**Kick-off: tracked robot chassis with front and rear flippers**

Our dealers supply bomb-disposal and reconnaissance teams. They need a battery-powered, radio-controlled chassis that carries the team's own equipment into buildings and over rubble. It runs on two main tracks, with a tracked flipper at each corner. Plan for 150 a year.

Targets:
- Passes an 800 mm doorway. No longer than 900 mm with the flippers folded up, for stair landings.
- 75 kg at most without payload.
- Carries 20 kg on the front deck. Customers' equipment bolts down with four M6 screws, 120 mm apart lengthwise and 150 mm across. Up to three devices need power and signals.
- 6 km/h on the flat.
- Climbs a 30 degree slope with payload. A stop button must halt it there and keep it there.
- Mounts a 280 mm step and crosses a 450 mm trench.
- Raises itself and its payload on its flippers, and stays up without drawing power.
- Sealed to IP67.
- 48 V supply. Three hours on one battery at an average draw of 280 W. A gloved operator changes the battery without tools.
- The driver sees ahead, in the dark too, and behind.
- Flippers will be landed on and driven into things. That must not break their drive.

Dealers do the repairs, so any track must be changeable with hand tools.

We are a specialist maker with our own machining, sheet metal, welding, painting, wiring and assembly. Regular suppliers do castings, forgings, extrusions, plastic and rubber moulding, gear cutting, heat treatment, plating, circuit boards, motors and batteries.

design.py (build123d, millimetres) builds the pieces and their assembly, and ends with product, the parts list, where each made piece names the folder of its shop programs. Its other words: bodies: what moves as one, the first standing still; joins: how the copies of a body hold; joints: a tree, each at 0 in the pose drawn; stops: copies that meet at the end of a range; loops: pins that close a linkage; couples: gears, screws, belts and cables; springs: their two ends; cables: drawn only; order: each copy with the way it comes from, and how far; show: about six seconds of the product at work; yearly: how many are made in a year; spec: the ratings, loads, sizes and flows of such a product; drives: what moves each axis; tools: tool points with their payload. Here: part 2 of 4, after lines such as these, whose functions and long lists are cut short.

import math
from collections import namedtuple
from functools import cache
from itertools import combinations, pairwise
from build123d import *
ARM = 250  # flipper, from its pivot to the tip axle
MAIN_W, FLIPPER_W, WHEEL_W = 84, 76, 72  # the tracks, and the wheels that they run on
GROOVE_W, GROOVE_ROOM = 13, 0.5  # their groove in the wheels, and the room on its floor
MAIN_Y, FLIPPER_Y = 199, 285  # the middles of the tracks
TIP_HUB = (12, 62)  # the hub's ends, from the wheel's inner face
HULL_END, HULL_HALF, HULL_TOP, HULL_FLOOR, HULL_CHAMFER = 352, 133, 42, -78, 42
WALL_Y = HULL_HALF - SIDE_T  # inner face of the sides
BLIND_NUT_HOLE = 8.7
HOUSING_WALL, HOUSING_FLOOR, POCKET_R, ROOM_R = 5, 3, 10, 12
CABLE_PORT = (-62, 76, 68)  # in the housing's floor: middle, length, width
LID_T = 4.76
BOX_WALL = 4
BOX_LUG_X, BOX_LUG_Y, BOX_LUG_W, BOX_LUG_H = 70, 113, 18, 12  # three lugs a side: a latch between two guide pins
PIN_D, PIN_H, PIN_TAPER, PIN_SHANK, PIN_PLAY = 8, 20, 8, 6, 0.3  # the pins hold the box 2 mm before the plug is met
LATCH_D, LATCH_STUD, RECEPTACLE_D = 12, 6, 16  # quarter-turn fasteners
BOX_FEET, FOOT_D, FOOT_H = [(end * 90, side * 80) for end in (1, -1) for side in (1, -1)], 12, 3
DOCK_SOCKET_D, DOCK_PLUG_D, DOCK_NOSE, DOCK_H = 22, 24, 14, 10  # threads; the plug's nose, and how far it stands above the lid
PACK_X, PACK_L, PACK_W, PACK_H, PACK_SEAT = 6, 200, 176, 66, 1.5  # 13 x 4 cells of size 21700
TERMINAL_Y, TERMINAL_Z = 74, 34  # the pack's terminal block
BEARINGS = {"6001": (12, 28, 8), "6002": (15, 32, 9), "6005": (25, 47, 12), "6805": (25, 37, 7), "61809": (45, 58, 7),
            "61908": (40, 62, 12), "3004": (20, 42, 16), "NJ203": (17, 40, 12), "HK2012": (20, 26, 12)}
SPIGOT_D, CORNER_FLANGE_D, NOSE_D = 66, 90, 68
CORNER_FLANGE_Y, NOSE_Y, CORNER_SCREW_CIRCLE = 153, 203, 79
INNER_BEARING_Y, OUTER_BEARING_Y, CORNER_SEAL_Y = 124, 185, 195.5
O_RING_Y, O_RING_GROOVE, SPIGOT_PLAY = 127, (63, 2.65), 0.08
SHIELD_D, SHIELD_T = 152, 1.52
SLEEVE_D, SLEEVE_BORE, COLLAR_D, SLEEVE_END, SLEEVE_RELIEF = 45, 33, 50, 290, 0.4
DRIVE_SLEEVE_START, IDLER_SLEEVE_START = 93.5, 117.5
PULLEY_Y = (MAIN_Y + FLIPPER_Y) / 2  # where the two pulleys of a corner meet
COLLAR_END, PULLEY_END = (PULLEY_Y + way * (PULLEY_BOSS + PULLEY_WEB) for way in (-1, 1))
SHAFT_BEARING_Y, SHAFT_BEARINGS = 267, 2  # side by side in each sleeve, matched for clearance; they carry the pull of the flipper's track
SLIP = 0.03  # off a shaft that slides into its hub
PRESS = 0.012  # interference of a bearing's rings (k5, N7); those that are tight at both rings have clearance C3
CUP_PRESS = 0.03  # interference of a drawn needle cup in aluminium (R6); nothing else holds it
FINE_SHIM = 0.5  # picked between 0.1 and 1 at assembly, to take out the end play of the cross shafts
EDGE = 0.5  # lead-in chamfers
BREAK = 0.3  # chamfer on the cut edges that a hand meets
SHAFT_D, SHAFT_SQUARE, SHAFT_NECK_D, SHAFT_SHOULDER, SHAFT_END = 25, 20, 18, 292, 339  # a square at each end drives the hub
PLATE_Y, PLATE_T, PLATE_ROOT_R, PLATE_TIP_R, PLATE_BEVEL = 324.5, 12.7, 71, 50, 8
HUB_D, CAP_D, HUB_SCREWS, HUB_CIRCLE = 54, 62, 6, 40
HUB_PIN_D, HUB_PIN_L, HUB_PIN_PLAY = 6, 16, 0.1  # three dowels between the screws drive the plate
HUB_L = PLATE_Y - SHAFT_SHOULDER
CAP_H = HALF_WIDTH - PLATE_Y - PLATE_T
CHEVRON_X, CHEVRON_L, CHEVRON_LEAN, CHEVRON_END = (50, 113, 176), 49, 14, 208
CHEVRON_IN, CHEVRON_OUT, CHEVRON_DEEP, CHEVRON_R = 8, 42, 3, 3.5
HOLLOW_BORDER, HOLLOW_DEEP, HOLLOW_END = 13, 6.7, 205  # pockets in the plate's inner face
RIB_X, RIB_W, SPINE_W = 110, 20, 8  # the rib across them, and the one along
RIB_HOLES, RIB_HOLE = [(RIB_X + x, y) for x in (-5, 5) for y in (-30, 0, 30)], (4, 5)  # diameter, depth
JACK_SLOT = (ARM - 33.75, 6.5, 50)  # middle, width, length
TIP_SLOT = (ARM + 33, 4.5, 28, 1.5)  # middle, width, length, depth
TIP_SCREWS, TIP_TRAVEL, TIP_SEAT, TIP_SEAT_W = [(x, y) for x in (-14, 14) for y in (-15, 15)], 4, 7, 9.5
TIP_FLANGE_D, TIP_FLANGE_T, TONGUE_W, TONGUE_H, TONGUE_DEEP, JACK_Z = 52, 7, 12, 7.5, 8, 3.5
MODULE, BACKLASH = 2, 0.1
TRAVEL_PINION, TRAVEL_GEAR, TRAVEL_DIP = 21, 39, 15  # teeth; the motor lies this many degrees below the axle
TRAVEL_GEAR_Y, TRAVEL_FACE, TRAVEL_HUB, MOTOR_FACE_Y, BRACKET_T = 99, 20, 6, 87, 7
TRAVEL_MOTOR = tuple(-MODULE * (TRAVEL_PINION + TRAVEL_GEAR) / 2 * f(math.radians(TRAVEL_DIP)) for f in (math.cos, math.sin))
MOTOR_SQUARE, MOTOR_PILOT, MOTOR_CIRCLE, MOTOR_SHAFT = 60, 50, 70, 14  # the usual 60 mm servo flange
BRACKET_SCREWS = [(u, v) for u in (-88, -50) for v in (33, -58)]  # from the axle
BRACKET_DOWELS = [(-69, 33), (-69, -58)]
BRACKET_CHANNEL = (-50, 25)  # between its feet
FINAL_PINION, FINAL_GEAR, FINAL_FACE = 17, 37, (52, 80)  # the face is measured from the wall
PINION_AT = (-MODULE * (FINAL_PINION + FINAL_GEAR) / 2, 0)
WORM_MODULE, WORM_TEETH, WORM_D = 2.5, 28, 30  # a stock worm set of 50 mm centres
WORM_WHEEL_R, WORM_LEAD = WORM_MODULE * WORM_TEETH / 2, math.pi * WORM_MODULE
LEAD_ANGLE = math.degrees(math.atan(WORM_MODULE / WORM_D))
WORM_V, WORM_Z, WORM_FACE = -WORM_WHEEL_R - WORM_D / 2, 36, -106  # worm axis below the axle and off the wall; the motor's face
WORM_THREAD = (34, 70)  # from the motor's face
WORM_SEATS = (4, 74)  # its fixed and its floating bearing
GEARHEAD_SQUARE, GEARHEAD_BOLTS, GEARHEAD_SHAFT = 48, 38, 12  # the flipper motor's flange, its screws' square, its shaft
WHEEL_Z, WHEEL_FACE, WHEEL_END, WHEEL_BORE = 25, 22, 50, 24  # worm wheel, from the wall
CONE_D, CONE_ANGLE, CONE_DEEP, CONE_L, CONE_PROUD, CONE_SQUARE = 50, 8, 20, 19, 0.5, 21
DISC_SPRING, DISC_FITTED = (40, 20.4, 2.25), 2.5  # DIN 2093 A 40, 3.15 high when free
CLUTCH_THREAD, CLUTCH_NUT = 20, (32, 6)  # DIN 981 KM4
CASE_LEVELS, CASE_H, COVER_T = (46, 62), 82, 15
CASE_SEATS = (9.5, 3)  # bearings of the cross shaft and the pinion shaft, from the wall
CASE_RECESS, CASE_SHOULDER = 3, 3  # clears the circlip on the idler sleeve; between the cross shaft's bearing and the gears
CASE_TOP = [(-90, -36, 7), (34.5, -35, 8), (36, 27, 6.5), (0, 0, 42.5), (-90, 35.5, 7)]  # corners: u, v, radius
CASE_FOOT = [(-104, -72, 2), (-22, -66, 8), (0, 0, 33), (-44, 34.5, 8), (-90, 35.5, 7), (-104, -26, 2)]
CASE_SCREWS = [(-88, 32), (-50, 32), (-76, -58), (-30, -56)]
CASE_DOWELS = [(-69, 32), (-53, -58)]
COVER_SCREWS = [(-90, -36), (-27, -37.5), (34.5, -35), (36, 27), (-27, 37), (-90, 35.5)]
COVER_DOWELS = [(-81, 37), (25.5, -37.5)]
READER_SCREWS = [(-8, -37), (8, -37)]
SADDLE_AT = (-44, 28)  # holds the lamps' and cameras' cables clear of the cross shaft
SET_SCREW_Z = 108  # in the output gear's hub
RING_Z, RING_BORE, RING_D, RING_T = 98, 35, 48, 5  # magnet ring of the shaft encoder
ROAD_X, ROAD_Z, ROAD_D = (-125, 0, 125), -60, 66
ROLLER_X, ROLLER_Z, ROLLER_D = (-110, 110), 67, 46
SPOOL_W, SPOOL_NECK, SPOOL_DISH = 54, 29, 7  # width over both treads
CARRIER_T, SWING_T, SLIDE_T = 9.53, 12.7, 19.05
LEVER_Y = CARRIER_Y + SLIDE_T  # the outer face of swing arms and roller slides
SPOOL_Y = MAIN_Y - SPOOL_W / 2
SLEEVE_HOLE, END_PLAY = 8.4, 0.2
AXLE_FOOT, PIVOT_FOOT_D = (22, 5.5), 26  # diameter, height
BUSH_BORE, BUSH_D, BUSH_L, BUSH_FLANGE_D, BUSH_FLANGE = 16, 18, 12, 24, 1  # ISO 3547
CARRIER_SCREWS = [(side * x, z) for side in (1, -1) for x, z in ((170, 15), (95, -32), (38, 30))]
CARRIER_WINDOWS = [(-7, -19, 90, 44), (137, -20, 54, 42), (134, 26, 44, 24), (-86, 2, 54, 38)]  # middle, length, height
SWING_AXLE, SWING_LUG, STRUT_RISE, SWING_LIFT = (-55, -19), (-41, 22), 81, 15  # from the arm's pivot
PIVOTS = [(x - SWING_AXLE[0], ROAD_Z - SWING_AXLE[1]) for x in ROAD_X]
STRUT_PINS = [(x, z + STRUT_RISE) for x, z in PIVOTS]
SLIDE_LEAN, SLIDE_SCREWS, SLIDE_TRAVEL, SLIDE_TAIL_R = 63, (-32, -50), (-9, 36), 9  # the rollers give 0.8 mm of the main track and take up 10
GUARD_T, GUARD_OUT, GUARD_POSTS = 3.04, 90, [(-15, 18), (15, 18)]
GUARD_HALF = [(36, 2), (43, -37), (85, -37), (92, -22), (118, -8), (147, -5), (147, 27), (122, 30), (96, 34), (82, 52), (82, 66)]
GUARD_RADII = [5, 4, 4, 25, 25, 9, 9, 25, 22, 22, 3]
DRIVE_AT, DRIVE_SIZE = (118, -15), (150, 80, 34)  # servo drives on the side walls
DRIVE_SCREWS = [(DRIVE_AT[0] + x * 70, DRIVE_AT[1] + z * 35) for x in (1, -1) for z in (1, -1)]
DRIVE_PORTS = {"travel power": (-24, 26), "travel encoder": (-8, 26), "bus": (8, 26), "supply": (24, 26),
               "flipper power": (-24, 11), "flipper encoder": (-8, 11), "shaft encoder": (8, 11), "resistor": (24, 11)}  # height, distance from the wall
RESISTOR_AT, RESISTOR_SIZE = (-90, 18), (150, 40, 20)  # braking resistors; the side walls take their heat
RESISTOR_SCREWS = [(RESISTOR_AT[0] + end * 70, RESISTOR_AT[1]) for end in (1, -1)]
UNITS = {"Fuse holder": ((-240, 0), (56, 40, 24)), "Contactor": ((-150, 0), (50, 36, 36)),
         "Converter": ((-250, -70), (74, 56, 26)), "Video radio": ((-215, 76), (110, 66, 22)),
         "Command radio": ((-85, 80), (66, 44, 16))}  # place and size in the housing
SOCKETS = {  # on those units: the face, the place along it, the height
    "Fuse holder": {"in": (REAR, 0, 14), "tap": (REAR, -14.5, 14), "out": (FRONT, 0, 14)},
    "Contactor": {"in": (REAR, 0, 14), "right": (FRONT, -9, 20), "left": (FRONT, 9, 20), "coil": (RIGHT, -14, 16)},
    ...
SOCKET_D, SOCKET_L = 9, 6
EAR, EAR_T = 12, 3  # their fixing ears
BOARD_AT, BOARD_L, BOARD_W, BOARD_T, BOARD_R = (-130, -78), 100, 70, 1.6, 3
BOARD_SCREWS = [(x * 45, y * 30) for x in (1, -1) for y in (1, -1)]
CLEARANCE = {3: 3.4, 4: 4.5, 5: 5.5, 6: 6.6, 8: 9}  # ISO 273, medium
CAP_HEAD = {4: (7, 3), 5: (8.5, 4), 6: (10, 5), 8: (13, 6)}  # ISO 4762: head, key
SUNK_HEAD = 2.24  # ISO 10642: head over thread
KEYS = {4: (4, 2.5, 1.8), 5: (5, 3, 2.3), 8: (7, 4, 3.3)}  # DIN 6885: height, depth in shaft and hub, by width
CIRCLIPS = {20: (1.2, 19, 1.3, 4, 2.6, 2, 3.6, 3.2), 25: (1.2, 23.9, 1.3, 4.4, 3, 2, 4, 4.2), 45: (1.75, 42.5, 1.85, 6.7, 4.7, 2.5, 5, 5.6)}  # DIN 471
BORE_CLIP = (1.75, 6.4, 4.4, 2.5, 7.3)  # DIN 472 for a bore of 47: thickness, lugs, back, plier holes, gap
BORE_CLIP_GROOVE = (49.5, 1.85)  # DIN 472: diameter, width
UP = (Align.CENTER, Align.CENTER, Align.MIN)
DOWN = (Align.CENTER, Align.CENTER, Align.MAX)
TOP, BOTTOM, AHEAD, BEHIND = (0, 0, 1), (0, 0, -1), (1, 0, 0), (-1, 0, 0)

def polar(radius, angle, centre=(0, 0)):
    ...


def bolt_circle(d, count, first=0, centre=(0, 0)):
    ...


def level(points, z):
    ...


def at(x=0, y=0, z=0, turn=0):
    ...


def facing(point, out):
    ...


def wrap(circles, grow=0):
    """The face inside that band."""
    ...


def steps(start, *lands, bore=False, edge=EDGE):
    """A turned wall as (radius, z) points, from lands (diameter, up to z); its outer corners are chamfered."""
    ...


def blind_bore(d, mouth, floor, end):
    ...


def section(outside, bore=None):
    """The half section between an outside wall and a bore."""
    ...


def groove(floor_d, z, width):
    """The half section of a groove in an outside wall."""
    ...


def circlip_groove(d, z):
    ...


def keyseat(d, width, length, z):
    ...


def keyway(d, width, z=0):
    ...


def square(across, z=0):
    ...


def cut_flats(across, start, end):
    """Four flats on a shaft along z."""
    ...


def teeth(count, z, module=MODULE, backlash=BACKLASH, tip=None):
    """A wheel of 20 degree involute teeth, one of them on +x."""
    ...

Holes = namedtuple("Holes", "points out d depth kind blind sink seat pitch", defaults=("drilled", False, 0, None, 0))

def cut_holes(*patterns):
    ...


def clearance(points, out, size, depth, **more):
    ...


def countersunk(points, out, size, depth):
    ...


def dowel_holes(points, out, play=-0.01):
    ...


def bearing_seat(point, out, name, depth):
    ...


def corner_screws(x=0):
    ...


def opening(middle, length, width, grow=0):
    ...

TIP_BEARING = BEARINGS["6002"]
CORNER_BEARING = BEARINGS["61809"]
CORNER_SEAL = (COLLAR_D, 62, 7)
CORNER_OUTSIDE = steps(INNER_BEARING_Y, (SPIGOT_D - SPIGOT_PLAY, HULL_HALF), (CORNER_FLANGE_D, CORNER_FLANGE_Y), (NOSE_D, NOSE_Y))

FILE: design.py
CORNER_BORE = steps(INNER_BEARING_Y, (CORNER_BEARING[1] - PRESS, INNER_BEARING_Y + CORNER_BEARING[2]), (CORNER_BEARING[1] - 3, OUTER_BEARING_Y),
                    (CORNER_BEARING[1] - PRESS, CORNER_SEAL_Y), (CORNER_SEAL[1], NOSE_Y), bore=True)
CORNER_GROOVE = (O_RING_GROOVE[0], O_RING_Y, O_RING_GROOVE[1])
CORNER_HOLES = [clearance(level(corner_screws(), HULL_HALF), BOTTOM, 6, CORNER_FLANGE_Y - HULL_HALF)]


def make_corner_housing():
    with BuildPart() as housing:
        revolve(section(CORNER_OUTSIDE, CORNER_BORE), Axis.Z)
        revolve(groove(*CORNER_GROOVE), Axis.Z, mode=Mode.SUBTRACT)
        cut_holes(*CORNER_HOLES)
    return housing.part


def make_dirt_shield():
    with BuildPart() as shield:
        with BuildSketch():
            Circle(SHIELD_D / 2)
            Circle(NOSE_D / 2 + 0.2, mode=Mode.SUBTRACT)
        extrude(amount=SHIELD_T)
        cut_holes(clearance(level(corner_screws(), SHIELD_T), TOP, 6, SHIELD_T))
    return shield.part


SHIM_T = 1
SLEEVE_CLIP_Y = {True: TRAVEL_GEAR_Y, False: INNER_BEARING_Y - SHIM_T}  # the face of the inner circlip, on driven and idle sleeves
PULLEY_KEY = (SLEEVE_D, 8, 45, PULLEY_Y)  # shaft, width, length, place
GEAR_KEY = (SLEEVE_D, 8, 20, TRAVEL_GEAR_Y + 12.5)
Shaft = namedtuple("Shaft", "outside bore grooves keys")


def sleeve(driven):
    start = DRIVE_SLEEVE_START if driven else IDLER_SLEEVE_START
    collar = OUTER_BEARING_Y + CORNER_BEARING[2]
    return Shaft(steps(start, (SLEEVE_D - SLIP, INNER_BEARING_Y), (SLEEVE_D + PRESS, INNER_BEARING_Y + 8), (SLEEVE_D - SLEEVE_RELIEF, OUTER_BEARING_Y - 1),
                       (SLEEVE_D + PRESS, collar), (COLLAR_D, COLLAR_END), (SLEEVE_D - SLIP, SLEEVE_END)),
                 steps(start, (SLEEVE_BORE, SHAFT_BEARING_Y), (BEARINGS["6805"][1] - PRESS, SLEEVE_END), bore=True),
                 [circlip_groove(SLEEVE_D, SLEEVE_CLIP_Y[driven] - CIRCLIPS[SLEEVE_D][2]), circlip_groove(SLEEVE_D, PULLEY_END)],
                 [PULLEY_KEY, GEAR_KEY] if driven else [PULLEY_KEY])


def turn_shaft(shaft):
    revolve(section(shaft.outside, shaft.bore), Axis.Z)
    for sizes in shaft.grooves:
        revolve(groove(*sizes), Axis.Z, mode=Mode.SUBTRACT)
    for key in shaft.keys:
        extrude(keyseat(*key), key[1], mode=Mode.SUBTRACT)


def make_drive_sleeve():
    with BuildPart() as tube:
        turn_shaft(sleeve(True))
    return tube.part


def make_idler_sleeve():
    with BuildPart() as tube:
        turn_shaft(sleeve(False))
    return tube.part


# ================================================================ flippers
SHAFT_CLIP_Y = SHAFT_BEARING_Y + SHAFT_BEARINGS * BEARINGS["6805"][2] + FINE_SHIM
OUTPUT_KEY = (SHAFT_D, 8, 50, WALL_Y - 78)  # two of them, face to face
SQUARE_END = PLATE_Y - 1
CROSS_SHAFT = Shaft(steps(-SHAFT_END, (SHAFT_NECK_D - SLIP, -SQUARE_END), (SHAFT_D - 0.01, SQUARE_END), (SHAFT_NECK_D - SLIP, SHAFT_END), edge=1), None,
                    [circlip_groove(SHAFT_D, SHAFT_CLIP_Y), circlip_groove(SHAFT_D, -SHAFT_CLIP_Y - CIRCLIPS[SHAFT_D][2])], [OUTPUT_KEY])
CROSS_SHAFT_HOLES = [Holes([(0, 0, end * SHAFT_END)], (0, 0, end), 6, 18, "tapped", True) for end in (1, -1)]


def make_cross_shaft():
    with BuildPart() as shaft:
        turn_shaft(CROSS_SHAFT)
        extrude(Rot(0, 0, 180) * keyseat(*OUTPUT_KEY), OUTPUT_KEY[1], mode=Mode.SUBTRACT)
        for end in (1, -1):
            cut_flats(SHAFT_SQUARE - SLIP, end * SHAFT_SHOULDER, end * PLATE_Y)
        cut_holes(*CROSS_SHAFT_HOLES)
    return shaft.part


HUB_BOLTS, HUB_PINS = bolt_circle(HUB_CIRCLE, HUB_SCREWS, 30), bolt_circle(HUB_CIRCLE, 3, 60)
HUB_OUTSIDE, HUB_BORE = steps(0, (HUB_D, HUB_L)), steps(0, (SHAFT_SQUARE - 0.5, HUB_L), bore=True, edge=1)
HUB_HOLES = [Holes(level(HUB_BOLTS, HUB_L), TOP, 6, 13, "tapped", True),
             Holes(level(HUB_PINS, HUB_L), TOP, HUB_PIN_D - 0.02, HUB_PIN_L / 2, "reamed", True, HUB_PIN_D + 0.6)]


def make_flipper_hub():
    with BuildPart() as hub:
        revolve(section(HUB_OUTSIDE, HUB_BORE), Axis.Z)
        extrude(square(SHAFT_SQUARE), HUB_L, mode=Mode.SUBTRACT)
        cut_holes(*HUB_HOLES)
    return hub.part


CAP_SEAT = (11, 6.5)  # counterbores
CAP_OUTSIDE = [(CAP_D / 2 - EDGE, 0), (CAP_D / 2, EDGE), (CAP_D / 2, CAP_H - 3), (CAP_D / 2 - 3, CAP_H)]
CAP_RECESS = SHAFT_END - PLATE_Y - PLATE_T + 1  # over the shaft's end
CAP_BORE = blind_bore(SHAFT_NECK_D + 0.1, 0, CAP_RECESS, CAP_H)
CAP_HOLES = [clearance(level([(0, 0), *HUB_BOLTS], CAP_H), TOP, 6, CAP_H, seat=CAP_SEAT, sink=CAP_SEAT[0] + 2 * BREAK)]


def make_hub_cap():
    with BuildPart() as cap:
        revolve(section(CAP_OUTSIDE, CAP_BORE), Axis.Z)
        cut_holes(*CAP_HOLES)
    return cap.part


PLATE_PATH = [(0, 0, PLATE_ROOT_R), (ARM, 0, PLATE_TIP_R)]
PLATE_HOLES = [Holes([(0, 0, PLATE_T)], TOP, SHAFT_NECK_D, PLATE_T, "bored", sink=SHAFT_NECK_D + 2 * EDGE), clearance(level(HUB_BOLTS, PLATE_T), TOP, 6, PLATE_T),
               Holes(level(HUB_PINS, PLATE_T), TOP, HUB_PIN_D + HUB_PIN_PLAY, PLATE_T),
               Holes(level(RIB_HOLES, 0), BOTTOM, *RIB_HOLE, blind=True, sink=RIB_HOLE[0] + 2 * BREAK)]


def chevrons():
    taper = (PLATE_ROOT_R - PLATE_TIP_R) / ARM
    with BuildSketch() as pockets:
        for x in CHEVRON_X:
            outer, inner = min(x + CHEVRON_L, CHEVRON_END), min(x + CHEVRON_L + CHEVRON_LEAN, CHEVRON_END)
            Polygon((x + CHEVRON_LEAN, CHEVRON_IN), (inner, CHEVRON_IN), (outer, CHEVRON_OUT - taper * outer), (x, CHEVRON_OUT - taper * x), align=None)
        fillet(pockets.vertices(), CHEVRON_R)
        mirror(about=Plane.XZ)
    return pockets.sketch


def plate_hollow():
    """A ring under the pulley, and two long pockets beyond the cross rib."""
    with BuildSketch() as hollow:
        add(wrap(PLATE_PATH, -HOLLOW_BORDER))
        with Locations((HOLLOW_END, 0)):
            Rectangle(ARM, ARM, align=(Align.MIN, Align.CENTER), mode=Mode.SUBTRACT)
        with Locations((RIB_X, 0)):
            Rectangle(RIB_W, ARM, mode=Mode.SUBTRACT)
            Rectangle(ARM, SPINE_W, align=(Align.MIN, Align.CENTER), mode=Mode.SUBTRACT)
        fillet([v for v in hollow.vertices() if v.X > RIB_X - RIB_W], POCKET_R)
        Circle(CAP_D / 2 + 3, mode=Mode.SUBTRACT)
    return hollow.sketch


def cross_slot(x, width, length):
    with BuildSketch() as slot:
        with Locations((x, 0)):
            SlotOverall(length, width, rotation=90)
    return slot.sketch


def tip_slots(width):
    with BuildSketch() as slots:
        with Locations(*[(ARM + x, y) for x, y in TIP_SCREWS]):
            SlotCenterToCenter(TIP_TRAVEL, width)
    return slots.sketch


def tongue_way():  # the tip axle's tongue slides here
    with BuildSketch() as way:
        with Locations((ARM - 2, 0)):
            RectangleRounded(2 * (ARM - 2 - JACK_SLOT[0]) + 4, TONGUE_W + 0.1, 3.5)
    return way.sketch


def make_flipper_plate():
    with BuildPart() as plate:
        extrude(wrap(PLATE_PATH), PLATE_T)
        chamfer(plate.edges().group_by(Axis.Z)[-1], PLATE_BEVEL)
        extrude(plate_hollow(), HOLLOW_DEEP, mode=Mode.SUBTRACT)
        chamfer(plate.edges().group_by(Axis.Z)[0], BREAK)
        extrude(tongue_way(), TONGUE_DEEP, mode=Mode.SUBTRACT)
        extrude(cross_slot(*JACK_SLOT), PLATE_T, mode=Mode.SUBTRACT)  # the jack screw's head turns here
        extrude(tip_slots(CLEARANCE[5]), PLATE_T, mode=Mode.SUBTRACT)
        for pockets, depth in ((chevrons(), CHEVRON_DEEP), (cross_slot(*TIP_SLOT[:3]), TIP_SLOT[3]), (tip_slots(TIP_SEAT_W), TIP_SEAT)):
            with BuildSketch(Plane.XY.offset(PLATE_T)):
                add(pockets)
            extrude(amount=-depth, mode=Mode.SUBTRACT)
        chamfer([edge for mouth in plate.faces().sort_by(Axis.Z)[-1].inner_wires() for edge in mouth.edges()], BREAK)
        cut_holes(*PLATE_HOLES)
    return plate.part


TIP_SHOULDER, TIP_END = (FLIPPER_Y - WHEEL_W / 2 - PLATE_Y + z for z in (TIP_HUB[1], TIP_HUB[0] - 0.1))  # from the plate's inner face
TIP_AXLE_OUTSIDE = steps(TIP_END, (TIP_BEARING[0], TIP_SHOULDER), (TIP_BEARING[0] + 5, -TIP_FLANGE_T), (TIP_FLANGE_D, TONGUE_H), edge=0.3)
TIP_AXLE_HOLES = [Holes([(0, 0, TIP_END)], BOTTOM, 6, 12, "tapped", True), Holes(level(TIP_SCREWS, 0), TOP, 5, TIP_FLANGE_T, "tapped"),
                  Holes([(-TIP_FLANGE_D / 2, 0, JACK_Z)], BEHIND, 5, 13, "tapped", True)]


def make_tip_axle():
    with BuildPart() as axle:
        revolve(section(TIP_AXLE_OUTSIDE), Axis.Z)
        with Locations(*[(0, side * (TONGUE_W + TIP_FLANGE_D) / 2) for side in (1, -1)]):
            Box(2 * TIP_FLANGE_D, TIP_FLANGE_D, TONGUE_H, align=UP, mode=Mode.SUBTRACT)
        cut_holes(*TIP_AXLE_HOLES)
    return axle.part


# ================================================================ travel drive
def tip_d(count):
    return MODULE * (count + 2)


BRACKET_H = WALL_Y - MOTOR_FACE_Y
BRACKET_PATH = [(-89, -58, 8), (-46, -58, 8), (-32, -42, 7), (-32, 11, 7), (-48, 33, 8), (-89, 33, 8)]
MOTOR_BOLTS = bolt_circle(MOTOR_CIRCLE, 4, 45)
BRACKET_HOLES = [
    Holes([(*TRAVEL_MOTOR, 0)], BOTTOM, MOTOR_PILOT, BRACKET_T, "bored", sink=MOTOR_PILOT + 2 * EDGE),
    clearance(level(bolt_circle(MOTOR_CIRCLE, 4, 45, TRAVEL_MOTOR), 0), BOTTOM, 5, BRACKET_T),
    clearance(level(BRACKET_SCREWS, 0), BOTTOM, 6, BRACKET_H, seat=(11, 5.47)),
    dowel_holes(level(BRACKET_DOWELS, BRACKET_H), TOP, SLIP),
]


def bracket_channel():
    with BuildSketch() as channel:
        with Locations(((BRACKET_PATH[0][0] + BRACKET_PATH[2][0]) / 2, sum(BRACKET_CHANNEL) / 2)):
            RectangleRounded(100, BRACKET_CHANNEL[1] - BRACKET_CHANNEL[0], POCKET_R)
    return channel.sketch


def make_motor_bracket():
    with BuildPart() as bracket:
        extrude(wrap(BRACKET_PATH), BRACKET_H)
        with BuildSketch(Plane.XY.offset(BRACKET_T)):
            add(bracket_channel())
        extrude(amount=BRACKET_H, mode=Mode.SUBTRACT)
        cut_holes(*BRACKET_HOLES)
    return bracket.part


TRAVEL_PINION_L = TRAVEL_HUB + TRAVEL_FACE
TRAVEL_PINION_OUTSIDE = steps(0, (2 * MOTOR_SHAFT, TRAVEL_HUB), (tip_d(TRAVEL_PINION), TRAVEL_PINION_L))
TRAVEL_PINION_BORE = steps(0, (MOTOR_SHAFT, TRAVEL_PINION_L), bore=True)


def make_travel_pinion():
    with BuildPart() as pinion:
        revolve(section(TRAVEL_PINION_OUTSIDE, TRAVEL_PINION_BORE), Axis.Z)
        extrude(keyway(MOTOR_SHAFT, 5), TRAVEL_PINION_L, mode=Mode.SUBTRACT)
        extrude(teeth(TRAVEL_PINION, 0), TRAVEL_PINION_L, mode=Mode.INTERSECT)
    return pinion.part


TRAVEL_GEAR_L = INNER_BEARING_Y - TRAVEL_GEAR_Y
TRAVEL_GEAR_OUTSIDE = steps(0, (tip_d(TRAVEL_GEAR), TRAVEL_FACE), (COLLAR_D, TRAVEL_GEAR_L))  # the hub bears on the inner ring only; the keyway runs out through it
TRAVEL_GEAR_BORE = steps(0, (SLEEVE_D, TRAVEL_GEAR_L), bore=True)


def make_travel_gear():
    with BuildPart() as gear:
        revolve(section(TRAVEL_GEAR_OUTSIDE, TRAVEL_GEAR_BORE), Axis.Z)
        extrude(keyway(SLEEVE_D, 8), TRAVEL_GEAR_L, mode=Mode.SUBTRACT)
        extrude(teeth(TRAVEL_GEAR, 0), TRAVEL_GEAR_L, mode=Mode.INTERSECT)
    return gear.part


# ================================================================ flipper gearbox
WORM_AXIS = at(WORM_FACE, WORM_V, WORM_Z) * Rot(0, 90, 0)  # on the motor's face, z along the worm
WORM_THRUST, WORM_NEEDLES = BEARINGS["3004"], BEARINGS["HK2012"]
WORM_SHOULDER, WORM_END = WORM_SEATS[0] + WORM_THRUST[2], WORM_SEATS[1] + WORM_NEEDLES[2]
WORM_ROOT_D, WORM_TIP_D = WORM_D - 2.4 * WORM_MODULE, WORM_D + 2 * WORM_MODULE
FLIPPER_BOLTS = [(a * GEARHEAD_BOLTS / 2, b * GEARHEAD_BOLTS / 2) for a in (1, -1) for b in (1, -1)]
CASE_WAIST = CASE_FOOT[:2] + CASE_TOP[1:] + CASE_FOOT[-1:]
PINION_FLOOR, SHAFT_FLOOR = CASE_SEATS[1] + BEARINGS["NJ203"][2], CASE_SEATS[0] + BEARINGS["6005"][2]
CHAMBER_R = tip_d(FINAL_GEAR) / 2 + 1
CHAMBERS = [((0, 0), CHAMBER_R, FINAL_FACE[0] - 2), (PINION_AT, CHAMBER_R, WHEEL_Z - 2), (PINION_AT, CONE_D / 2 + 1, PINION_FLOOR),
            ((0, 0), BEARINGS["6005"][1] / 2 + 6, SHAFT_FLOOR + CASE_SHOULDER)]  # centre, radius, floor
WORM_MOUTH = [(WORM_FACE, WORM_V, WORM_Z)]
CASE_HOLES = [  # an open hole behind each seat lets its ring be pushed out
    bearing_seat((*PINION_AT, PINION_FLOOR), TOP, "NJ203", BEARINGS["NJ203"][2]),
    Holes([(*PINION_AT, CASE_SEATS[1])], TOP, BEARINGS["NJ203"][1] - 7, CASE_SEATS[1], "milled"),
    Holes(level(COVER_SCREWS, CASE_H), TOP, 5, 12, "tapped", True),
    dowel_holes(level(COVER_DOWELS, CASE_H), TOP),
    Holes([(0, 0, 0)], BOTTOM, CORNER_BEARING[1], CASE_RECESS, "milled", True),
    bearing_seat((0, 0, CASE_RECESS), BOTTOM, "6005", SHAFT_FLOOR - CASE_RECESS),  # a circlip shuts the ring in; the sleeve's end runs free in the mouth
    Holes([(0, 0, SHAFT_FLOOR)], BOTTOM, BEARINGS["6005"][1] - 6, CASE_SHOULDER, "milled"),
    Holes(level(CASE_SCREWS, 0), BOTTOM, 6, 12, "tapped", True),
    dowel_holes(level(CASE_DOWELS, 0), BOTTOM, SLIP),
    Holes(WORM_MOUTH, BEHIND, WORM_THRUST[1] + 0.01, WORM_SHOULDER, "bored", True, WORM_THRUST[1] + 2 * EDGE),  # H7: the ring slides in, and the motor's pilot shuts it in
    Holes(WORM_MOUTH, BEHIND, WORM_TIP_D + 2, WORM_SEATS[1] - 2, "milled", True),
    Holes(WORM_MOUTH, BEHIND, WORM_NEEDLES[1] + 0.3, WORM_SEATS[1], "milled", True),  # leads the needle cup in
    Holes(WORM_MOUTH, BEHIND, WORM_NEEDLES[1] - CUP_PRESS, WORM_END + 1, "bored", True),
    Holes([(WORM_FACE, WORM_V + v, WORM_Z + z) for v, z in FLIPPER_BOLTS], BEHIND, 4, 10, "tapped", True),
]


def make_gear_case():
    with BuildPart() as case:
        for path, low, high in zip((CASE_FOOT, CASE_WAIST, CASE_TOP), (0, *CASE_LEVELS), (*CASE_LEVELS, CASE_H)):
            with BuildSketch(Plane.XY.offset(low)):
                add(wrap(path))
            extrude(amount=high - low)
        for centre, radius, floor in CHAMBERS:
            with Locations((*centre, floor)):
                Cylinder(radius, CASE_H, align=UP, mode=Mode.SUBTRACT)
        cut_holes(*CASE_HOLES)
        with Locations((0, 0, CASE_SEATS[0])):
            Cylinder(BORE_CLIP_GROOVE[0] / 2, BORE_CLIP_GROOVE[1], align=DOWN, mode=Mode.SUBTRACT)
    return case.part


COVER_HOLES = [
    bearing_seat((0, 0, 0), BOTTOM, "61908", BEARINGS["61908"][2] + END_PLAY),
    Holes([(0, 0, 0)], BOTTOM, BEARINGS["61908"][1] - 6, COVER_T, "milled"),
    bearing_seat((*PINION_AT, 0), BOTTOM, "NJ203", BEARINGS["NJ203"][2] + END_PLAY),
    clearance(level(COVER_SCREWS, 0), BOTTOM, 5, COVER_T),
    dowel_holes(level(COVER_DOWELS, 0), BOTTOM, SLIP),
    Holes(level(READER_SCREWS, COVER_T), TOP, 3, 7, "tapped", True),
    Holes(level([SADDLE_AT], COVER_T), TOP, 4, 7.5, "tapped", True),
]


def make_gear_case_cover():
    with BuildPart() as cover:
        extrude(wrap(CASE_TOP), COVER_T)
        cut_holes(*COVER_HOLES)
    return cover.part


OUTPUT_END = SET_SCREW_Z + 5
OUTPUT_OUTSIDE = steps(FINAL_FACE[0], (tip_d(FINAL_GEAR), FINAL_FACE[1]), (45, CASE_H), (40 + PRESS, CASE_H + BEARINGS["61908"][2]), (38, RING_Z), (RING_BORE - 0.05, OUTPUT_END))
OUTPUT_BORE = steps(FINAL_FACE[0], (SHAFT_D + SLIP, OUTPUT_END), bore=True)
OUTPUT_KEYWAYS = (SHAFT_D + 2 * KEYS[OUTPUT_KEY[1]][2], OUTPUT_KEY[1])  # over both, and their width
OUTPUT_HOLES = [Holes([(0, RING_BORE / 2, SET_SCREW_Z)], (0, 1, 0), 5, 6, "tapped")]


def make_output_gear():
    with BuildPart() as gear:
        revolve(section(OUTPUT_OUTSIDE, OUTPUT_BORE), Axis.Z)
        Box(*OUTPUT_KEYWAYS, OUTPUT_END, align=UP, mode=Mode.SUBTRACT)
        cut_holes(*OUTPUT_HOLES)
        extrude(teeth(FINAL_GEAR, 0), OUTPUT_END, mode=Mode.INTERSECT)
    return gear.part


CONE_Z = WHEEL_Z - CONE_PROUD

CLUTCH_NUT_Z = CONE_Z - DISC_FITTED - CLUTCH_NUT[1]
PINION_FACE, PINION_FLATS = (FINAL_FACE[0] - 1, FINAL_FACE[1] + 1), (CONE_Z + 1, CONE_Z + CONE_L + 1)
PINION_SHAFT = Shaft(steps(CASE_SEATS[1], (17 + PRESS, PINION_FLOOR), (CLUTCH_THREAD, PINION_FLATS[0]), (WHEEL_BORE - SLIP, WHEEL_END), (28.8, PINION_FACE[0]),
                           (tip_d(FINAL_PINION), PINION_FACE[1]), (24, CASE_H), (17 + PRESS, CASE_H + BEARINGS["NJ203"][2] - 0.5)), None,
                     [(CLUTCH_THREAD - 1.6, PINION_FLATS[0] - 2.5, 2.5)], [])


def make_pinion_shaft():
    with BuildPart() as shaft:
        turn_shaft(PINION_SHAFT)
        cut_flats(CONE_SQUARE - 0.1, *PINION_FLATS)
        extrude(teeth(FINAL_PINION, 0), 2 * CASE_H, mode=Mode.INTERSECT)
    return shaft.part


def cone_r(deep):
    """The clutch's cone, this far inside the worm wheel."""
    return CONE_D / 2 - deep * math.tan(math.radians(CONE_ANGLE))


CONE_OUTSIDE = [(cone_r(z - CONE_PROUD) - less, z) for z, less in ((0, 0), (CONE_L - EDGE, 0), (CONE_L, EDGE))]
CONE_BORE = steps(0, (CONE_SQUARE - 0.5, CONE_L), bore=True, edge=1)


def make_clutch_cone():
    with BuildPart() as cone:
        revolve(section(CONE_OUTSIDE, CONE_BORE), Axis.Z)
        extrude(square(CONE_SQUARE), CONE_L, mode=Mode.SUBTRACT)
    return cone.part


# ================================================================ running gear
def slide_screws(x):
    return [polar(along, SLIDE_LEAN, (x, ROLLER_Z)) for along in SLIDE_SCREWS]


CARRIER_PATH = [(-170, 15, 12), (-95, -32, 14), (*PIVOTS[0], 13), (*PIVOTS[-1], 13), (*STRUT_PINS[-1], 9), (*slide_screws(ROLLER_X[0])[0], 10.5)]
CARRIER_HOLES = [
    *[countersunk(level(CARRIER_SCREWS, z), out, 6, CARRIER_T) for z, out in ((CARRIER_T, TOP), (0, BOTTOM))],  # one carrier serves either side
    Holes(level(PIVOTS + STRUT_PINS, CARRIER_T), TOP, 8, CARRIER_T, "tapped"),
    Holes(level(GUARD_POSTS + [p for x in ROLLER_X for p in slide_screws(x)], CARRIER_T), TOP, 6, CARRIER_T, "tapped"),
]


def carrier_outline():
    with BuildSketch() as outline:
        add(wrap(CARRIER_PATH))
        for x, z, length, height in CARRIER_WINDOWS:
            with Locations((x, z)):
                RectangleRounded(length, height, 8, mode=Mode.SUBTRACT)
    return outline.sketch


def make_wheel_carrier():
    with BuildPart() as carrier:
        extrude(carrier_outline(), CARRIER_T)
        cut_holes(*CARRIER_HOLES)
    return carrier.part


SWING_PATH = [(0, 0, 15), (*SWING_LUG, 9), (*SWING_AXLE, 12)]
SWING_HOLES = [  # the bush's flange lies on either face: one arm serves either side
    Holes([(0, 0, 0)], BOTTOM, BUSH_D - 0.5, SWING_T, sink=BUSH_D + 2 * BUSH_FLANGE),
    Holes([(0, 0, SWING_T)], TOP, BUSH_D, SWING_T, "reamed", sink=BUSH_D + 2 * BUSH_FLANGE),
    Holes(level([SWING_LUG, SWING_AXLE], SWING_T), TOP, 8, SWING_T, "tapped"),
]


def make_swing_arm():
    with BuildPart() as arm:
        extrude(wrap(SWING_PATH), SWING_T)
        cut_holes(*SWING_HOLES)
    return arm.part


SLOT_ENDS = [along - travel for along, travel in zip(SLIDE_SCREWS, SLIDE_TRAVEL)]
SLIDE_PATH = [(0, 0, AXLE_FOOT[0] / 2), (SLOT_ENDS[1], 0, SLIDE_TAIL_R)]
SLIDE_HOLES = [Holes([(0, 0, SLIDE_T)], TOP, 8, SLIDE_T, "tapped")]


def slide_slot():
    return wrap([(along, 0, CLEARANCE[6] / 2) for along in SLOT_ENDS])


def make_roller_slide():
    with BuildPart() as slide:
        extrude(wrap(SLIDE_PATH), SLIDE_T)
        extrude(slide_slot(), SLIDE_T, mode=Mode.SUBTRACT)
        cut_holes(*SLIDE_HOLES)
    return slide.part


SPOOL_BEARING = BEARINGS["6001"]
SPOOL_SEAT = SPOOL_W - SPOOL_DISH - 1 - SPOOL_BEARING[2]  # of the outer bearing
AXLE_L, PIVOT_L = SPOOL_Y - LEVER_Y + SPOOL_SEAT + SPOOL_BEARING[2] + END_PLAY, SLIDE_T + END_PLAY
WHEEL_AXLE = steps(0, AXLE_FOOT, (SPOOL_BEARING[0] + 4, SPOOL_Y - LEVER_Y), (SPOOL_BEARING[0] - 0.01, AXLE_L), edge=0.3)
PIVOT_SLEEVE = steps(0, (PIVOT_FOOT_D, SLIDE_T - SWING_T - BUSH_FLANGE), (BUSH_BORE - SLIP, PIVOT_L), edge=0.3)


def make_wheel_axle():
    with BuildPart() as axle:
        revolve(section(WHEEL_AXLE), Axis.Z)
        cut_holes(Holes([(0, 0, 0)], BOTTOM, SLEEVE_HOLE, AXLE_L))
    return axle.part


def make_pivot_sleeve():
    with BuildPart() as tube:
        revolve(section(PIVOT_SLEEVE), Axis.Z)
        cut_holes(Holes([(0, 0, 0)], BOTTOM, SLEEVE_HOLE, PIVOT_L))
    return tube.part


def spool(d):
    """A twin wheel that straddles the track's horns, dished on its outer face."""
    seat = SPOOL_BEARING[1] - PRESS
    return Shaft(steps(0, (d, SPOOL_W), edge=1),
                 steps(0, (seat, SPOOL_BEARING[2]), (SPOOL_BEARING[1] - 4, SPOOL_SEAT), (seat, SPOOL_W - SPOOL_DISH), (d - 10, SPOOL_W), bore=True),
                 [(SPOOL_NECK, (SPOOL_W - GROOVE_W) / 2, GROOVE_W)], [])


def make_road_wheel():
    with BuildPart() as wheel:
        turn_shaft(spool(ROAD_D))
    return wheel.part


def make_top_roller():
    with BuildPart() as roller:
        turn_shaft(spool(ROLLER_D))
    return roller.part


def make_side_guard():
    with BuildPart() as guard:
        with BuildSketch() as outline:
            Polygon(*GUARD_HALF, *[(-x, z) for x, z in reversed(GUARD_HALF)], align=None)
            for (x, z), radius in zip(GUARD_HALF, GUARD_RADII):
                fillet([v for v in outline.vertices() if math.dist((abs(v.X), v.Y), (x, z)) < 0.01], radius)
        extrude(amount=GUARD_T)
        cut_holes(clearance(level(GUARD_POSTS, GUARD_T), TOP, 6, GUARD_T))
    return guard.part


def make_control_board():
    with BuildPart() as board:
        with BuildSketch():
            RectangleRounded(BOARD_L, BOARD_W, BOARD_R)
            with Locations(*BOARD_SCREWS):
                Circle(1.6, mode=Mode.SUBTRACT)
        extrude(amount=BOARD_T)
    return board.part


# ================================================================ standard parts
def socket(across, z, depth):
    with BuildSketch(Plane.XY.offset(z - depth)) as hexagon:
        RegularPolygon(across / 2, 6, major_radius=False)
    return extrude(hexagon.sketch, depth, mode=Mode.SUBTRACT)


def shank(d, length, end=0):
    tip = min(0.12 * d, 0.6)
    return [(d / 2 - tip, -length), (d / 2, tip - length), (d / 2, end)]


@cache
def make_cap_screw(d, length):
    head, key = CAP_HEAD[d]
    with BuildPart() as screw:
        revolve(section([*shank(d, length), (head / 2, 0), (head / 2, 0.9 * d), (head / 2 - 0.1 * d, d)]), Axis.Z)
        socket(key, d, 0.55 * d)
    return screw.part


@cache
def make_button_screw(d, length):
    r, height = {3: 5.7, 4: 7.6, 5: 9.5, 6: 10.5}[d] / 2, 0.55 * d
    with BuildPart() as screw:
        with BuildSketch(Plane.XZ):
            with BuildLine():
                Polyline((0.45 * r, height), (0, height), (0, -length), *shank(d, length), (r, 0), (r, 0.15 * height))
                RadiusArc((r, 0.15 * height), (0.45 * r, height), -1.3 * r)
            make_face()
        revolve(axis=Axis.Z)
        socket({3: 2, 4: 2.5, 5: 3, 6: 4}[d], height, 0.6 * height)
    return screw.part


@cache
def make_countersunk_screw(d, length):
    with BuildPart() as screw:
        revolve(section([*shank(d, length, -(SUNK_HEAD - 1) * d / 2), (SUNK_HEAD * d / 2, 0)]), Axis.Z)
        socket({3: 2, 4: 2.5, 6: 4}[d], 0, 0.42 * d)
    return screw.part


@cache
def make_set_screw():  # ISO 4026 M5 x 5
    with BuildPart() as screw:
        revolve(section(shank(5, 5)), Axis.Z)
        socket(2.5, 0, 2)
    return screw.part


@cache
def make_jack_screw():  # ISO 4017 M5 x 16
    with BuildPart() as screw:
        with BuildSketch():
            RegularPolygon(4, 6, major_radius=False)
        extrude(amount=3.5)
        revolve(section(shank(5, 16)), Axis.Z)
    return screw.part


BLIND_NUT_SHANK, BLIND_NUT_THREAD = 1.4, 7.8


@cache
def make_blind_nut():  # self-clinching, M6, closed end; the sheet's underside on z = 0
    with BuildPart() as nut:
        revolve(section(steps(-14.3, (7.8, -2.7), (11.1, 0), (BLIND_NUT_HOLE + 0.03, BLIND_NUT_SHANK), edge=0.15)), Axis.Z)
        cut_holes(Holes([(0, 0, BLIND_NUT_SHANK)], TOP, 6, BLIND_NUT_THREAD))
    return nut.part


@cache
def make_guide_pin():  # its shoulder on z = 0
    with BuildPart() as pin:
        revolve(section([*steps(-4.5, (PIN_SHANK, 0), edge=0.3)[:2], (PIN_SHANK / 2, 0), (PIN_D / 2, 0), (PIN_D / 2, PIN_H - PIN_TAPER), (1.5, PIN_H)]), Axis.Z)
    return pin.part


@cache
def make_foot():
    with BuildPart() as foot:
        Cone(FOOT_D / 2 - 1, FOOT_D / 2, FOOT_H, align=DOWN)
    return foot.part


@cache
def make_clutch_nut():
    outside, height = CLUTCH_NUT
    with BuildPart() as nut:
        revolve(section(steps(0, (outside, height)), steps(0, (CLUTCH_THREAD, height), bore=True)), Axis.Z)
        with PolarLocations(outside / 2, 4):
            Box(4, 4, height, align=UP, mode=Mode.SUBTRACT)
    return nut.part


@cache
def make_disc_spring():  # as fitted, its inner edge on z = 0
    outside, bore, thick = DISC_SPRING
    with BuildPart() as disc:
        revolve(section([(outside / 2, DISC_FITTED - thick), (outside / 2, DISC_FITTED)], [(bore / 2, 0), (bore / 2, thick)]), Axis.Z)
    return disc.part


@cache
def make_wire_saddle():
    with BuildPart() as saddle:
        with BuildSketch(Plane.YZ):
            with Locations((0, 21.5)):
                RectangleRounded(19, 43, 3)
                RectangleRounded(16, 40, 1.5, mode=Mode.SUBTRACT)
        extrude(amount=3, both=True)
        revolve(section(shank(4, 6)), Axis.Z)
    return saddle.part


@cache
def make_edge_grommet():
    """A rubber channel round the cable port, on the housing's floor."""
    with BuildPart() as grommet:
        for grow, low, height in ((2, -1, 1), (0, 0, HOUSING_FLOOR), (2, HOUSING_FLOOR, 1)):
            with BuildSketch(Plane.XY.offset(low)):
                add(opening(*CABLE_PORT, grow))
                add(opening(*CABLE_PORT, -1.5), mode=Mode.SUBTRACT)
            extrude(amount=height)
    return grommet.part


@cache
def make_guard_post():
    with BuildPart() as post:
        with BuildSketch():
            RegularPolygon(5, 6, major_radius=False)
        extrude(amount=GUARD_OUT)
        revolve(section(shank(6, 8)), Axis.Z)
        cut_holes(Holes([(0, 0, GUARD_OUT)], TOP, 6, 14))
    return post.part


@cache
def make_ring(bore, outside, length):
    """Washers, shims, spacers and the encoder's magnet."""
    with BuildPart() as ring:
        Cylinder(outside / 2, length, align=UP)
        Cylinder(bore / 2, length, align=UP, mode=Mode.SUBTRACT)
    return ring.part


@cache
def make_dowel(d, length):
    with BuildPart() as pin:
        revolve(section(steps(0, (d, length))), Axis.Z)
    return pin.part


@cache
def make_key(width, length):
    with BuildPart() as key:
        with BuildSketch():
            SlotOverall(length, width)
        extrude(amount=KEYS[width][0])
    return key.part


@cache
def make_circlip(d):
    thick, floor, _, lug, back, hole, wide, gap = CIRCLIPS[d]
    inner, across = floor / 2, (gap + wide) / 2
    with BuildPart() as ring:
        with BuildSketch():
            with Locations((0, 0.2 * back)):
                Circle(inner + 0.8 * back)
            with Locations((-across, -0.6 * inner), (across, -0.6 * inner)):
                Rectangle(wide, inner + lug, align=(Align.CENTER, Align.MAX))
            Circle(inner + lug, mode=Mode.INTERSECT)
            Circle(inner, mode=Mode.SUBTRACT)
            Rectangle(gap, inner + 2 * lug, align=(Align.CENTER, Align.MAX), mode=Mode.SUBTRACT)
            down = math.sqrt((inner + lug - hole) ** 2 - across**2)
            with Locations((-across, -down), (across, -down)):
                Circle(hole / 2, mode=Mode.SUBTRACT)
        extrude(amount=thick)
    return ring.part


@cache
def make_bore_circlip():
    thick, lug, back, hole, gap = BORE_CLIP
    outer = BORE_CLIP_GROOVE[0] / 2
    reach, across = outer - lug + hole, gap / 2 + hole
    turn = math.asin(across / reach)
    with BuildPart() as ring:
        with BuildSketch() as outline:
            Circle(outer + back)
            with Locations((0, -0.2 * back)):
                Circle(outer - 0.8 * back, mode=Mode.SUBTRACT)
            with Locations(at(turn=math.degrees(turn)) * at(-gap / 4, -outer)):
                Rectangle(2 * hole + gap / 2, 2 * lug)
            mirror(about=Plane.YZ)
            Circle(outer, mode=Mode.INTERSECT)
            Rectangle(gap, 2 * outer, align=(Align.CENTER, Align.MAX), mode=Mode.SUBTRACT)
            fillet(outline.vertices(), 0.2 * back)
            with Locations(*[(side * across, -reach * math.cos(turn)) for side in (1, -1)]):
                Circle(hole / 2, mode=Mode.SUBTRACT)
        extrude(amount=thick)
    return ring.part


@cache
def make_inner_ring(name):
    bore, outside, width = BEARINGS[name]
    with BuildPart() as ring:
        revolve(section(steps(0, (bore + 0.32 * (outside - bore), width), edge=0), steps(0, (bore, width), bore=True, edge=0.3)), Axis.Z)
    return ring.part


@cache
def make_outer_ring(name):
    """With the balls and both seals, which lie a little back."""
    bore, outside, width = BEARINGS[name]
    seal, land = bore + 0.32 * (outside - bore) + 0.1, outside - 0.32 * (outside - bore)
    with BuildPart() as ring:
        revolve(section(steps(0, (outside, width), edge=0.3), steps(0, (land, 0.3), (seal, width - 0.3), (land, width), bore=True, edge=0)), Axis.Z)
    return ring.part


RACE_D, RACE_RIB = 22.1, 2.7  # NJ203: under the rollers; the width of a rib


@cache
def make_roller_inner_ring():
    """It comes apart from the rollers; its one rib is on top."""
    bore, _, width = BEARINGS["NJ203"]
    with BuildPart() as ring:
        revolve(section(steps(0, (RACE_D, width - RACE_RIB), (RACE_D + 3, width)), steps(0, (bore, width), bore=True, edge=0.3)), Axis.Z)
    return ring.part


@cache
def make_roller_outer_ring():
    _, outside, width = BEARINGS["NJ203"]
    with BuildPart() as ring:
        revolve(section(steps(0, (outside, width), edge=0.3), steps(0, (32.4, RACE_RIB), (RACE_D + 0.04, width - RACE_RIB), (32.4, width), bore=True, edge=0.3)), Axis.Z)
    return ring.part


@cache
def make_needle_bearing():
    bore, outside, width = WORM_NEEDLES
    with BuildPart() as cup:
        revolve(section(steps(0, (outside, width)), steps(0, (bore + 0.8, 1.5), (bore + 0.04, width - 1.5), (bore + 0.8, width), bore=True)), Axis.Z)
    return cup.part


@cache
def make_shaft_seal(d, outside, width):
    """Type AS: the air side on z = 0, a dust lip there, the sprung lip further in; both are smaller than the shaft."""
    r, room = d / 2, (outside - d) / 2
    case = [(0.93, 0), (1, 0.1), (1, 0.9), (0.93, 1), (0.76, 1), (0.72, 0.95), (0.72, 0.28)]
    lips = [(0.3, 0.28), (0.25, 0.42), (0.4, 0.66), (0.36, 0.88), (0.23, 0.95), (-0.04, 0.72), (0.2, 0.28), (-0.02, 0.1), (-0.02, 0.04), (0.22, 0)]
    with BuildPart() as seal:
        with BuildSketch(Plane.XZ):
            Polygon(*[(r + a * room, b * width) for a, b in case], *[(r + a * width, b * width) for a, b in lips], align=None)
        revolve(axis=Axis.Z)
    return seal.part


@cache
def make_o_ring():  # 63 x 2
    with BuildPart() as ring:
        Torus(O_RING_GROOVE[0] / 2 + 1, 1)
    return ring.part


@cache
def make_pivot_bush():  # rolled from strip and sold oversize for an H7 hole; the flange's underside on z = 0
    with BuildPart() as bush:
        with Locations((0, 0, BUSH_FLANGE - BUSH_L)):
            Cylinder(BUSH_D / 2, BUSH_L, align=UP)
        chamfer(bush.edges().filter_by(GeomType.CIRCLE).sort_by(Axis.Z)[0], 0.6, 0.6 * math.tan(math.radians(20)),
                reference=bush.faces().filter_by(GeomType.CYLINDER)[0])
        Cylinder(BUSH_FLANGE_D / 2, BUSH_FLANGE, align=UP)
        Cylinder(BUSH_BORE / 2, 3 * BUSH_L, mode=Mode.SUBTRACT)
        fillet(bush.edges().filter_by(GeomType.CIRCLE).group_by(Axis.Z)[-1].sort_by(SortBy.RADIUS)[0], 0.9 * BUSH_FLANGE)
        with Locations((0, -BUSH_FLANGE_D / 2, 0)):  # its joint
            Box(0.1 + 0.008 * BUSH_D, BUSH_FLANGE_D, 3 * BUSH_L, mode=Mode.SUBTRACT)
    return bush.part


# ================================================================ bought units
def plugs(points, out, d=12, length=8):
    with Locations(*[facing(point, out) for point in points]):
        Cylinder(d / 2, length, align=UP)


TRAVEL_MOTOR_PLUGS = {"power": (-198, -9, -52), "encoder": (-198, 9, -52)}


@cache
def make_travel_motor():
    """Servo motor, brake and encoder behind a right-angle planetary gearhead; its flange on z = 0."""
    with BuildPart() as motor:
        with BuildSketch():
            RectangleRounded(MOTOR_SQUARE, MOTOR_SQUARE, 2)
        extrude(amount=-12)
        revolve(section(steps(-22, (MOTOR_SQUARE - 2, 0), (MOTOR_PILOT - SLIP, 5))), Axis.Z)
        with Locations((0, 0, -52)):
            Box(MOTOR_SQUARE, MOTOR_SQUARE, MOTOR_SQUARE)
        with BuildSketch(Plane.YZ.offset(-MOTOR_SQUARE / 2)) as stator:
            with Locations((0, -52)):
                Rectangle(MOTOR_SQUARE, MOTOR_SQUARE)
            chamfer(stator.vertices(), 7)
        extrude(amount=-115)
        plugs([(-145, 0, -52)], BEHIND, 56, 45)
        plugs(TRAVEL_MOTOR_PLUGS.values(), AHEAD)
        cut_holes(Holes([(0, 0, 5)], TOP, 17.2, 15), Holes(level(MOTOR_BOLTS, 0), TOP, 5, 11))
    return motor.part


TRAVEL_SHOULDER = TRAVEL_GEAR_Y - TRAVEL_HUB - MOTOR_FACE_Y
TRAVEL_TIP = TRAVEL_SHOULDER + TRAVEL_PINION_L - 0.2
TRAVEL_KEY = (MOTOR_SHAFT, 5, 22, TRAVEL_SHOULDER + TRAVEL_PINION_L / 2)


@cache
def make_travel_motor_shaft():
    with BuildPart() as shaft:
        turn_shaft(Shaft(steps(-10, (17, TRAVEL_SHOULDER), (MOTOR_SHAFT, TRAVEL_TIP), edge=0.3), None, [], [TRAVEL_KEY]))
        cut_holes(Holes([(0, 0, TRAVEL_TIP)], TOP, 5, 12))
    return shaft.part


FLIPPER_MOTOR_PLUGS = {"power": (13, -2, -185), "encoder": (5, 13, -185)}
MOTOR_FLANGE_T, GEARHEAD_TIP = 8, 26
FLIPPER_KEY = (GEARHEAD_SHAFT, 4, 20, 14)


@cache
def make_flipper_motor():
    """Brushless motor, brake and encoder behind a two-stage planetary gearhead; its flange on z = 0."""
    with BuildPart() as motor:
        with BuildSketch():
            RectangleRounded(GEARHEAD_SQUARE, GEARHEAD_SQUARE, 2)
        extrude(amount=-MOTOR_FLANGE_T)
        revolve(section(steps(-177, (43, -142), (45, -62), (42, 0), (WORM_THRUST[1] - SLIP, WORM_SEATS[0] - 0.1))), Axis.Z)
        plugs(FLIPPER_MOTOR_PLUGS.values(), TOP)
        cut_holes(Holes([(0, 0, WORM_SEATS[0])], TOP, 15.2, 14, seat=(36, WORM_SEATS[0])), clearance(level(FLIPPER_BOLTS, 0), TOP, 4, MOTOR_FLANGE_T))
    return motor.part


@cache
def make_flipper_motor_shaft():
    with BuildPart() as shaft:
        turn_shaft(Shaft(steps(-10, (15, 0.5), (GEARHEAD_SHAFT - SLIP, GEARHEAD_TIP), edge=0.3), None, [], [FLIPPER_KEY]))
    return shaft.part


WORM_CLIP = WORM_SEATS[0] - CIRCLIPS[20][0]
WORM_START = WORM_THREAD[0] - WORM_LEAD / 2  # the middle of the gap on +x
WORM_BACKLASH, WORM_CROWN = 0.3, 15  # the wheel's gaps are drawn as arcs, this much wider in radius than the worm


@cache
def make_worm():
    """One start, right-handed; hollow for the motor's shaft."""
    root, tip, flank = WORM_ROOT_D / 2, WORM_TIP_D / 2 + 0.2, math.tan(math.radians(20))
    low, high = (WORM_LEAD / 4 + (r - WORM_D / 2) * flank for r in (root, tip))
    with BuildPart() as one_turn:
        with BuildSketch(Plane.XZ):
            Polygon((root, -low), (tip, -high), (tip, high), (root, low), align=None)
        sweep(path=Edge.make_helix(WORM_LEAD, WORM_LEAD, root), is_frenet=True)
    with BuildPart() as worm:
        revolve(section(steps(1, (WORM_THRUST[0] + PRESS, WORM_SHOULDER), (WORM_ROOT_D - 0.2, WORM_THREAD[0]), (WORM_TIP_D, WORM_THREAD[1]), (WORM_NEEDLES[0], WORM_END)),
                        blind_bore(GEARHEAD_SHAFT, 1, GEARHEAD_TIP + 1, WORM_END)), Axis.Z)
        revolve(groove(*circlip_groove(20, WORM_SEATS[0] - CIRCLIPS[20][2])), Axis.Z, mode=Mode.SUBTRACT)
        for turn in range(6):
            with Locations((0, 0, WORM_START + turn * WORM_LEAD)):
                add(one_turn.part, mode=Mode.SUBTRACT)
        extrude(keyway(GEARHEAD_SHAFT, 4), GEARHEAD_TIP, mode=Mode.SUBTRACT)
    return worm.part


@cache
def make_worm_wheel():
    """Throated, with a cone seat for the clutch; the middle of its face on z = 0."""
    half, end, throat = WHEEL_FACE / 2, WHEEL_END - WORM_Z, WORM_D / 2 - WORM_MODULE
    reach = WORM_WHEEL_R + 1.44 * WORM_MODULE
    with BuildSketch() as gaps:
        Circle(reach - 0.05)
        with Locations(at(turn=180 / WORM_TEETH)):
            add(teeth(WORM_TEETH, 0, WORM_MODULE, WORM_BACKLASH, reach), mode=Mode.SUBTRACT)
    about_worm = Axis((WORM_CROWN - WORM_V, 0, 0), (0, 1, 0))
    with BuildPart() as gash:
        revolve(gaps.faces().sort_by(Axis.X)[-1].rotate(about_worm, -40), about_worm, 80)
    with BuildPart() as wheel:
        revolve(section(steps(-half, (2 * WORM_WHEEL_R + 2.8 * WORM_MODULE, half), (56, end)),
                        [(cone_r(0), -half), (cone_r(CONE_DEEP), CONE_DEEP - half), *steps(CONE_DEEP - half, (WHEEL_BORE, end), bore=True, edge=0.3)]), Axis.Z)
        Torus(-WORM_V, throat, mode=Mode.SUBTRACT)
        with PolarLocations(0, WORM_TEETH, 180 / WORM_TEETH):
            add(gash.part.rotate(Axis.X, -LEAD_ANGLE), mode=Mode.SUBTRACT)
    return wheel.part


READER_PLUG = (-12, -29, 3)


@cache
def make_encoder_reader():
    with BuildPart() as reader:
        with BuildSketch():
            with Locations((0, -33)):
                RectangleRounded(24, 17, 2)
        extrude(amount=6.4)
        cut_holes(clearance(level(READER_SCREWS, 6.4), TOP, 3, 6.4))
    return reader.part


@cache
def make_servo_drive():
    length, height, depth = DRIVE_SIZE
    with BuildPart() as drive:
        Box(length, height, 3, align=DOWN)
        Box(length - 20, height, depth, align=DOWN)
        plugs([(10 - length / 2, v, -w) for v, w in DRIVE_PORTS.values()], BEHIND)
        cut_holes(clearance([(x - DRIVE_AT[0], z - DRIVE_AT[1], 0) for x, z in DRIVE_SCREWS], TOP, 4, 3))
    return drive.part


RESISTOR_PLUG = (RESISTOR_SIZE[0] / 2 - 2, -9, -11)


@cache
def make_braking_resistor():
    length, height, depth = RESISTOR_SIZE
    with BuildPart() as resistor:
        Box(length, height, 3, align=DOWN)
        Box(length - 20, height, depth, align=DOWN)
        plugs([RESISTOR_PLUG], BEHIND, 10)
        cut_holes(clearance([(x - RESISTOR_AT[0], 0, 0) for x, _ in RESISTOR_SCREWS], TOP, 4, 3))
    return resistor.part


def unit_socket(name, which, out=0):
    """A socket's place on its unit, `out` from the face."""
    (x, y), along, height = SOCKETS[name][which]
    length, width, _ = UNITS[name][1]
    return (x * (length / 2 + out), along, height) if x else (along, y * (width / 2 + out), height)


@cache
def make_unit(name):
    """A potted or cased module with two fixing ears."""
    length, width, height = UNITS[name][1]
    with BuildPart() as unit:
        with BuildSketch():
            RectangleRounded(length, width, 3)
        extrude(amount=height)
        chamfer(unit.edges().group_by(Axis.Z)[-1], 1)
        with BuildSketch():
            SlotOverall(width + 2 * EAR, EAR, rotation=90)
        extrude(amount=EAR_T)
        for which, (face, _, _) in SOCKETS[name].items():
            plugs([unit_socket(name, which)], (*face, 0), SOCKET_D, SOCKET_L)
        cut_holes(clearance([(0, side * (width + EAR) / 2, EAR_T) for side in (1, -1)], TOP, 4, EAR_T))
    return unit.part


@cache
def make_battery_pack():
    with BuildPart() as pack:
        with BuildSketch():
            RectangleRounded(PACK_L, PACK_W, POCKET_R)
        extrude(amount=PACK_H)
        with Locations((-PACK_L / 2, TERMINAL_Y, TERMINAL_Z)):  # its terminal block
            Box(22, 24, 18, align=(Align.MAX, Align.CENTER, Align.CENTER))
    return pack.part


DOCK_SOCKET_H, DOCK_PLUG_L, DOCK_PLUG_BODY = 8, 14, 23


@cache
def make_dock_socket():
    """Screwed into the battery box's floor from inside, its contacts sunk; its flange on z = 0."""
    with BuildPart() as dock:
        revolve(section(steps(-BOX_WALL, (DOCK_SOCKET_D, 0), (26, 3), (20, DOCK_SOCKET_H))), Axis.Z)
        cut_holes(Holes([(0, 0, -BOX_WALL)], BOTTOM, DOCK_NOSE + 0.2, DOCK_H - FOOT_H + 0.5, sink=17))
    return dock.part


@cache
def make_dock_plug():
    """Screwed into the lid from below; its nose floats 1 mm each way, and its lead leaves at the side. Its flange on z = 0."""
    with BuildPart() as plug:
        revolve(section(steps(-DOCK_PLUG_L, (DOCK_PLUG_BODY, -3), (30, 0), (DOCK_PLUG_D, LID_T), (DOCK_NOSE, LID_T + DOCK_H), edge=1)), Axis.Z)
    return plug.part


@cache
def make_battery_vent():
    """Screwed into the floor from inside; its flange on z = 0."""
    with BuildPart() as vent:
        revolve(section(steps(-BOX_WALL, (16, 0), (20, 5))), Axis.Z)
    return vent.part


# A quarter-turn fastener. Heights are from the lid's top. The stud's cross pin goes through the receptacle's slot and
# rides up a cam into a detent, against a spring in the cup; cam and spring are not drawn
CUP_TOP, CROSS_PIN, CROSS_PIN_Z = FOOT_H + BOX_LUG_H + 1.5, (2, 10), -4


@cache
def make_latch_cup():
    with BuildPart() as cup:
        revolve(section(steps(FOOT_H + 1, (LATCH_D, FOOT_H + BOX_LUG_H), (15, CUP_TOP), edge=0.3), steps(FOOT_H + 1, (LATCH_STUD + 0.1, CUP_TOP), bore=True, edge=0)), Axis.Z)
    return cup.part


@cache
def make_latch_stud():
    """Shut, its wing lies along the wall."""
    with BuildPart() as stud:
        revolve(section(steps(CROSS_PIN_Z - 3, (LATCH_STUD, CUP_TOP), (12, CUP_TOP + 3))), Axis.Z)
        with Locations((0, 0, CROSS_PIN_Z)):
            Cylinder(CROSS_PIN[0] / 2, CROSS_PIN[1], rotation=(0, 90, 0))
        with BuildSketch(Plane.XZ):
            with Locations((6, CUP_TOP + 7)):
                RectangleRounded(22, 12, 3)
        extrude(amount=1.5, both=True)
    return stud.part
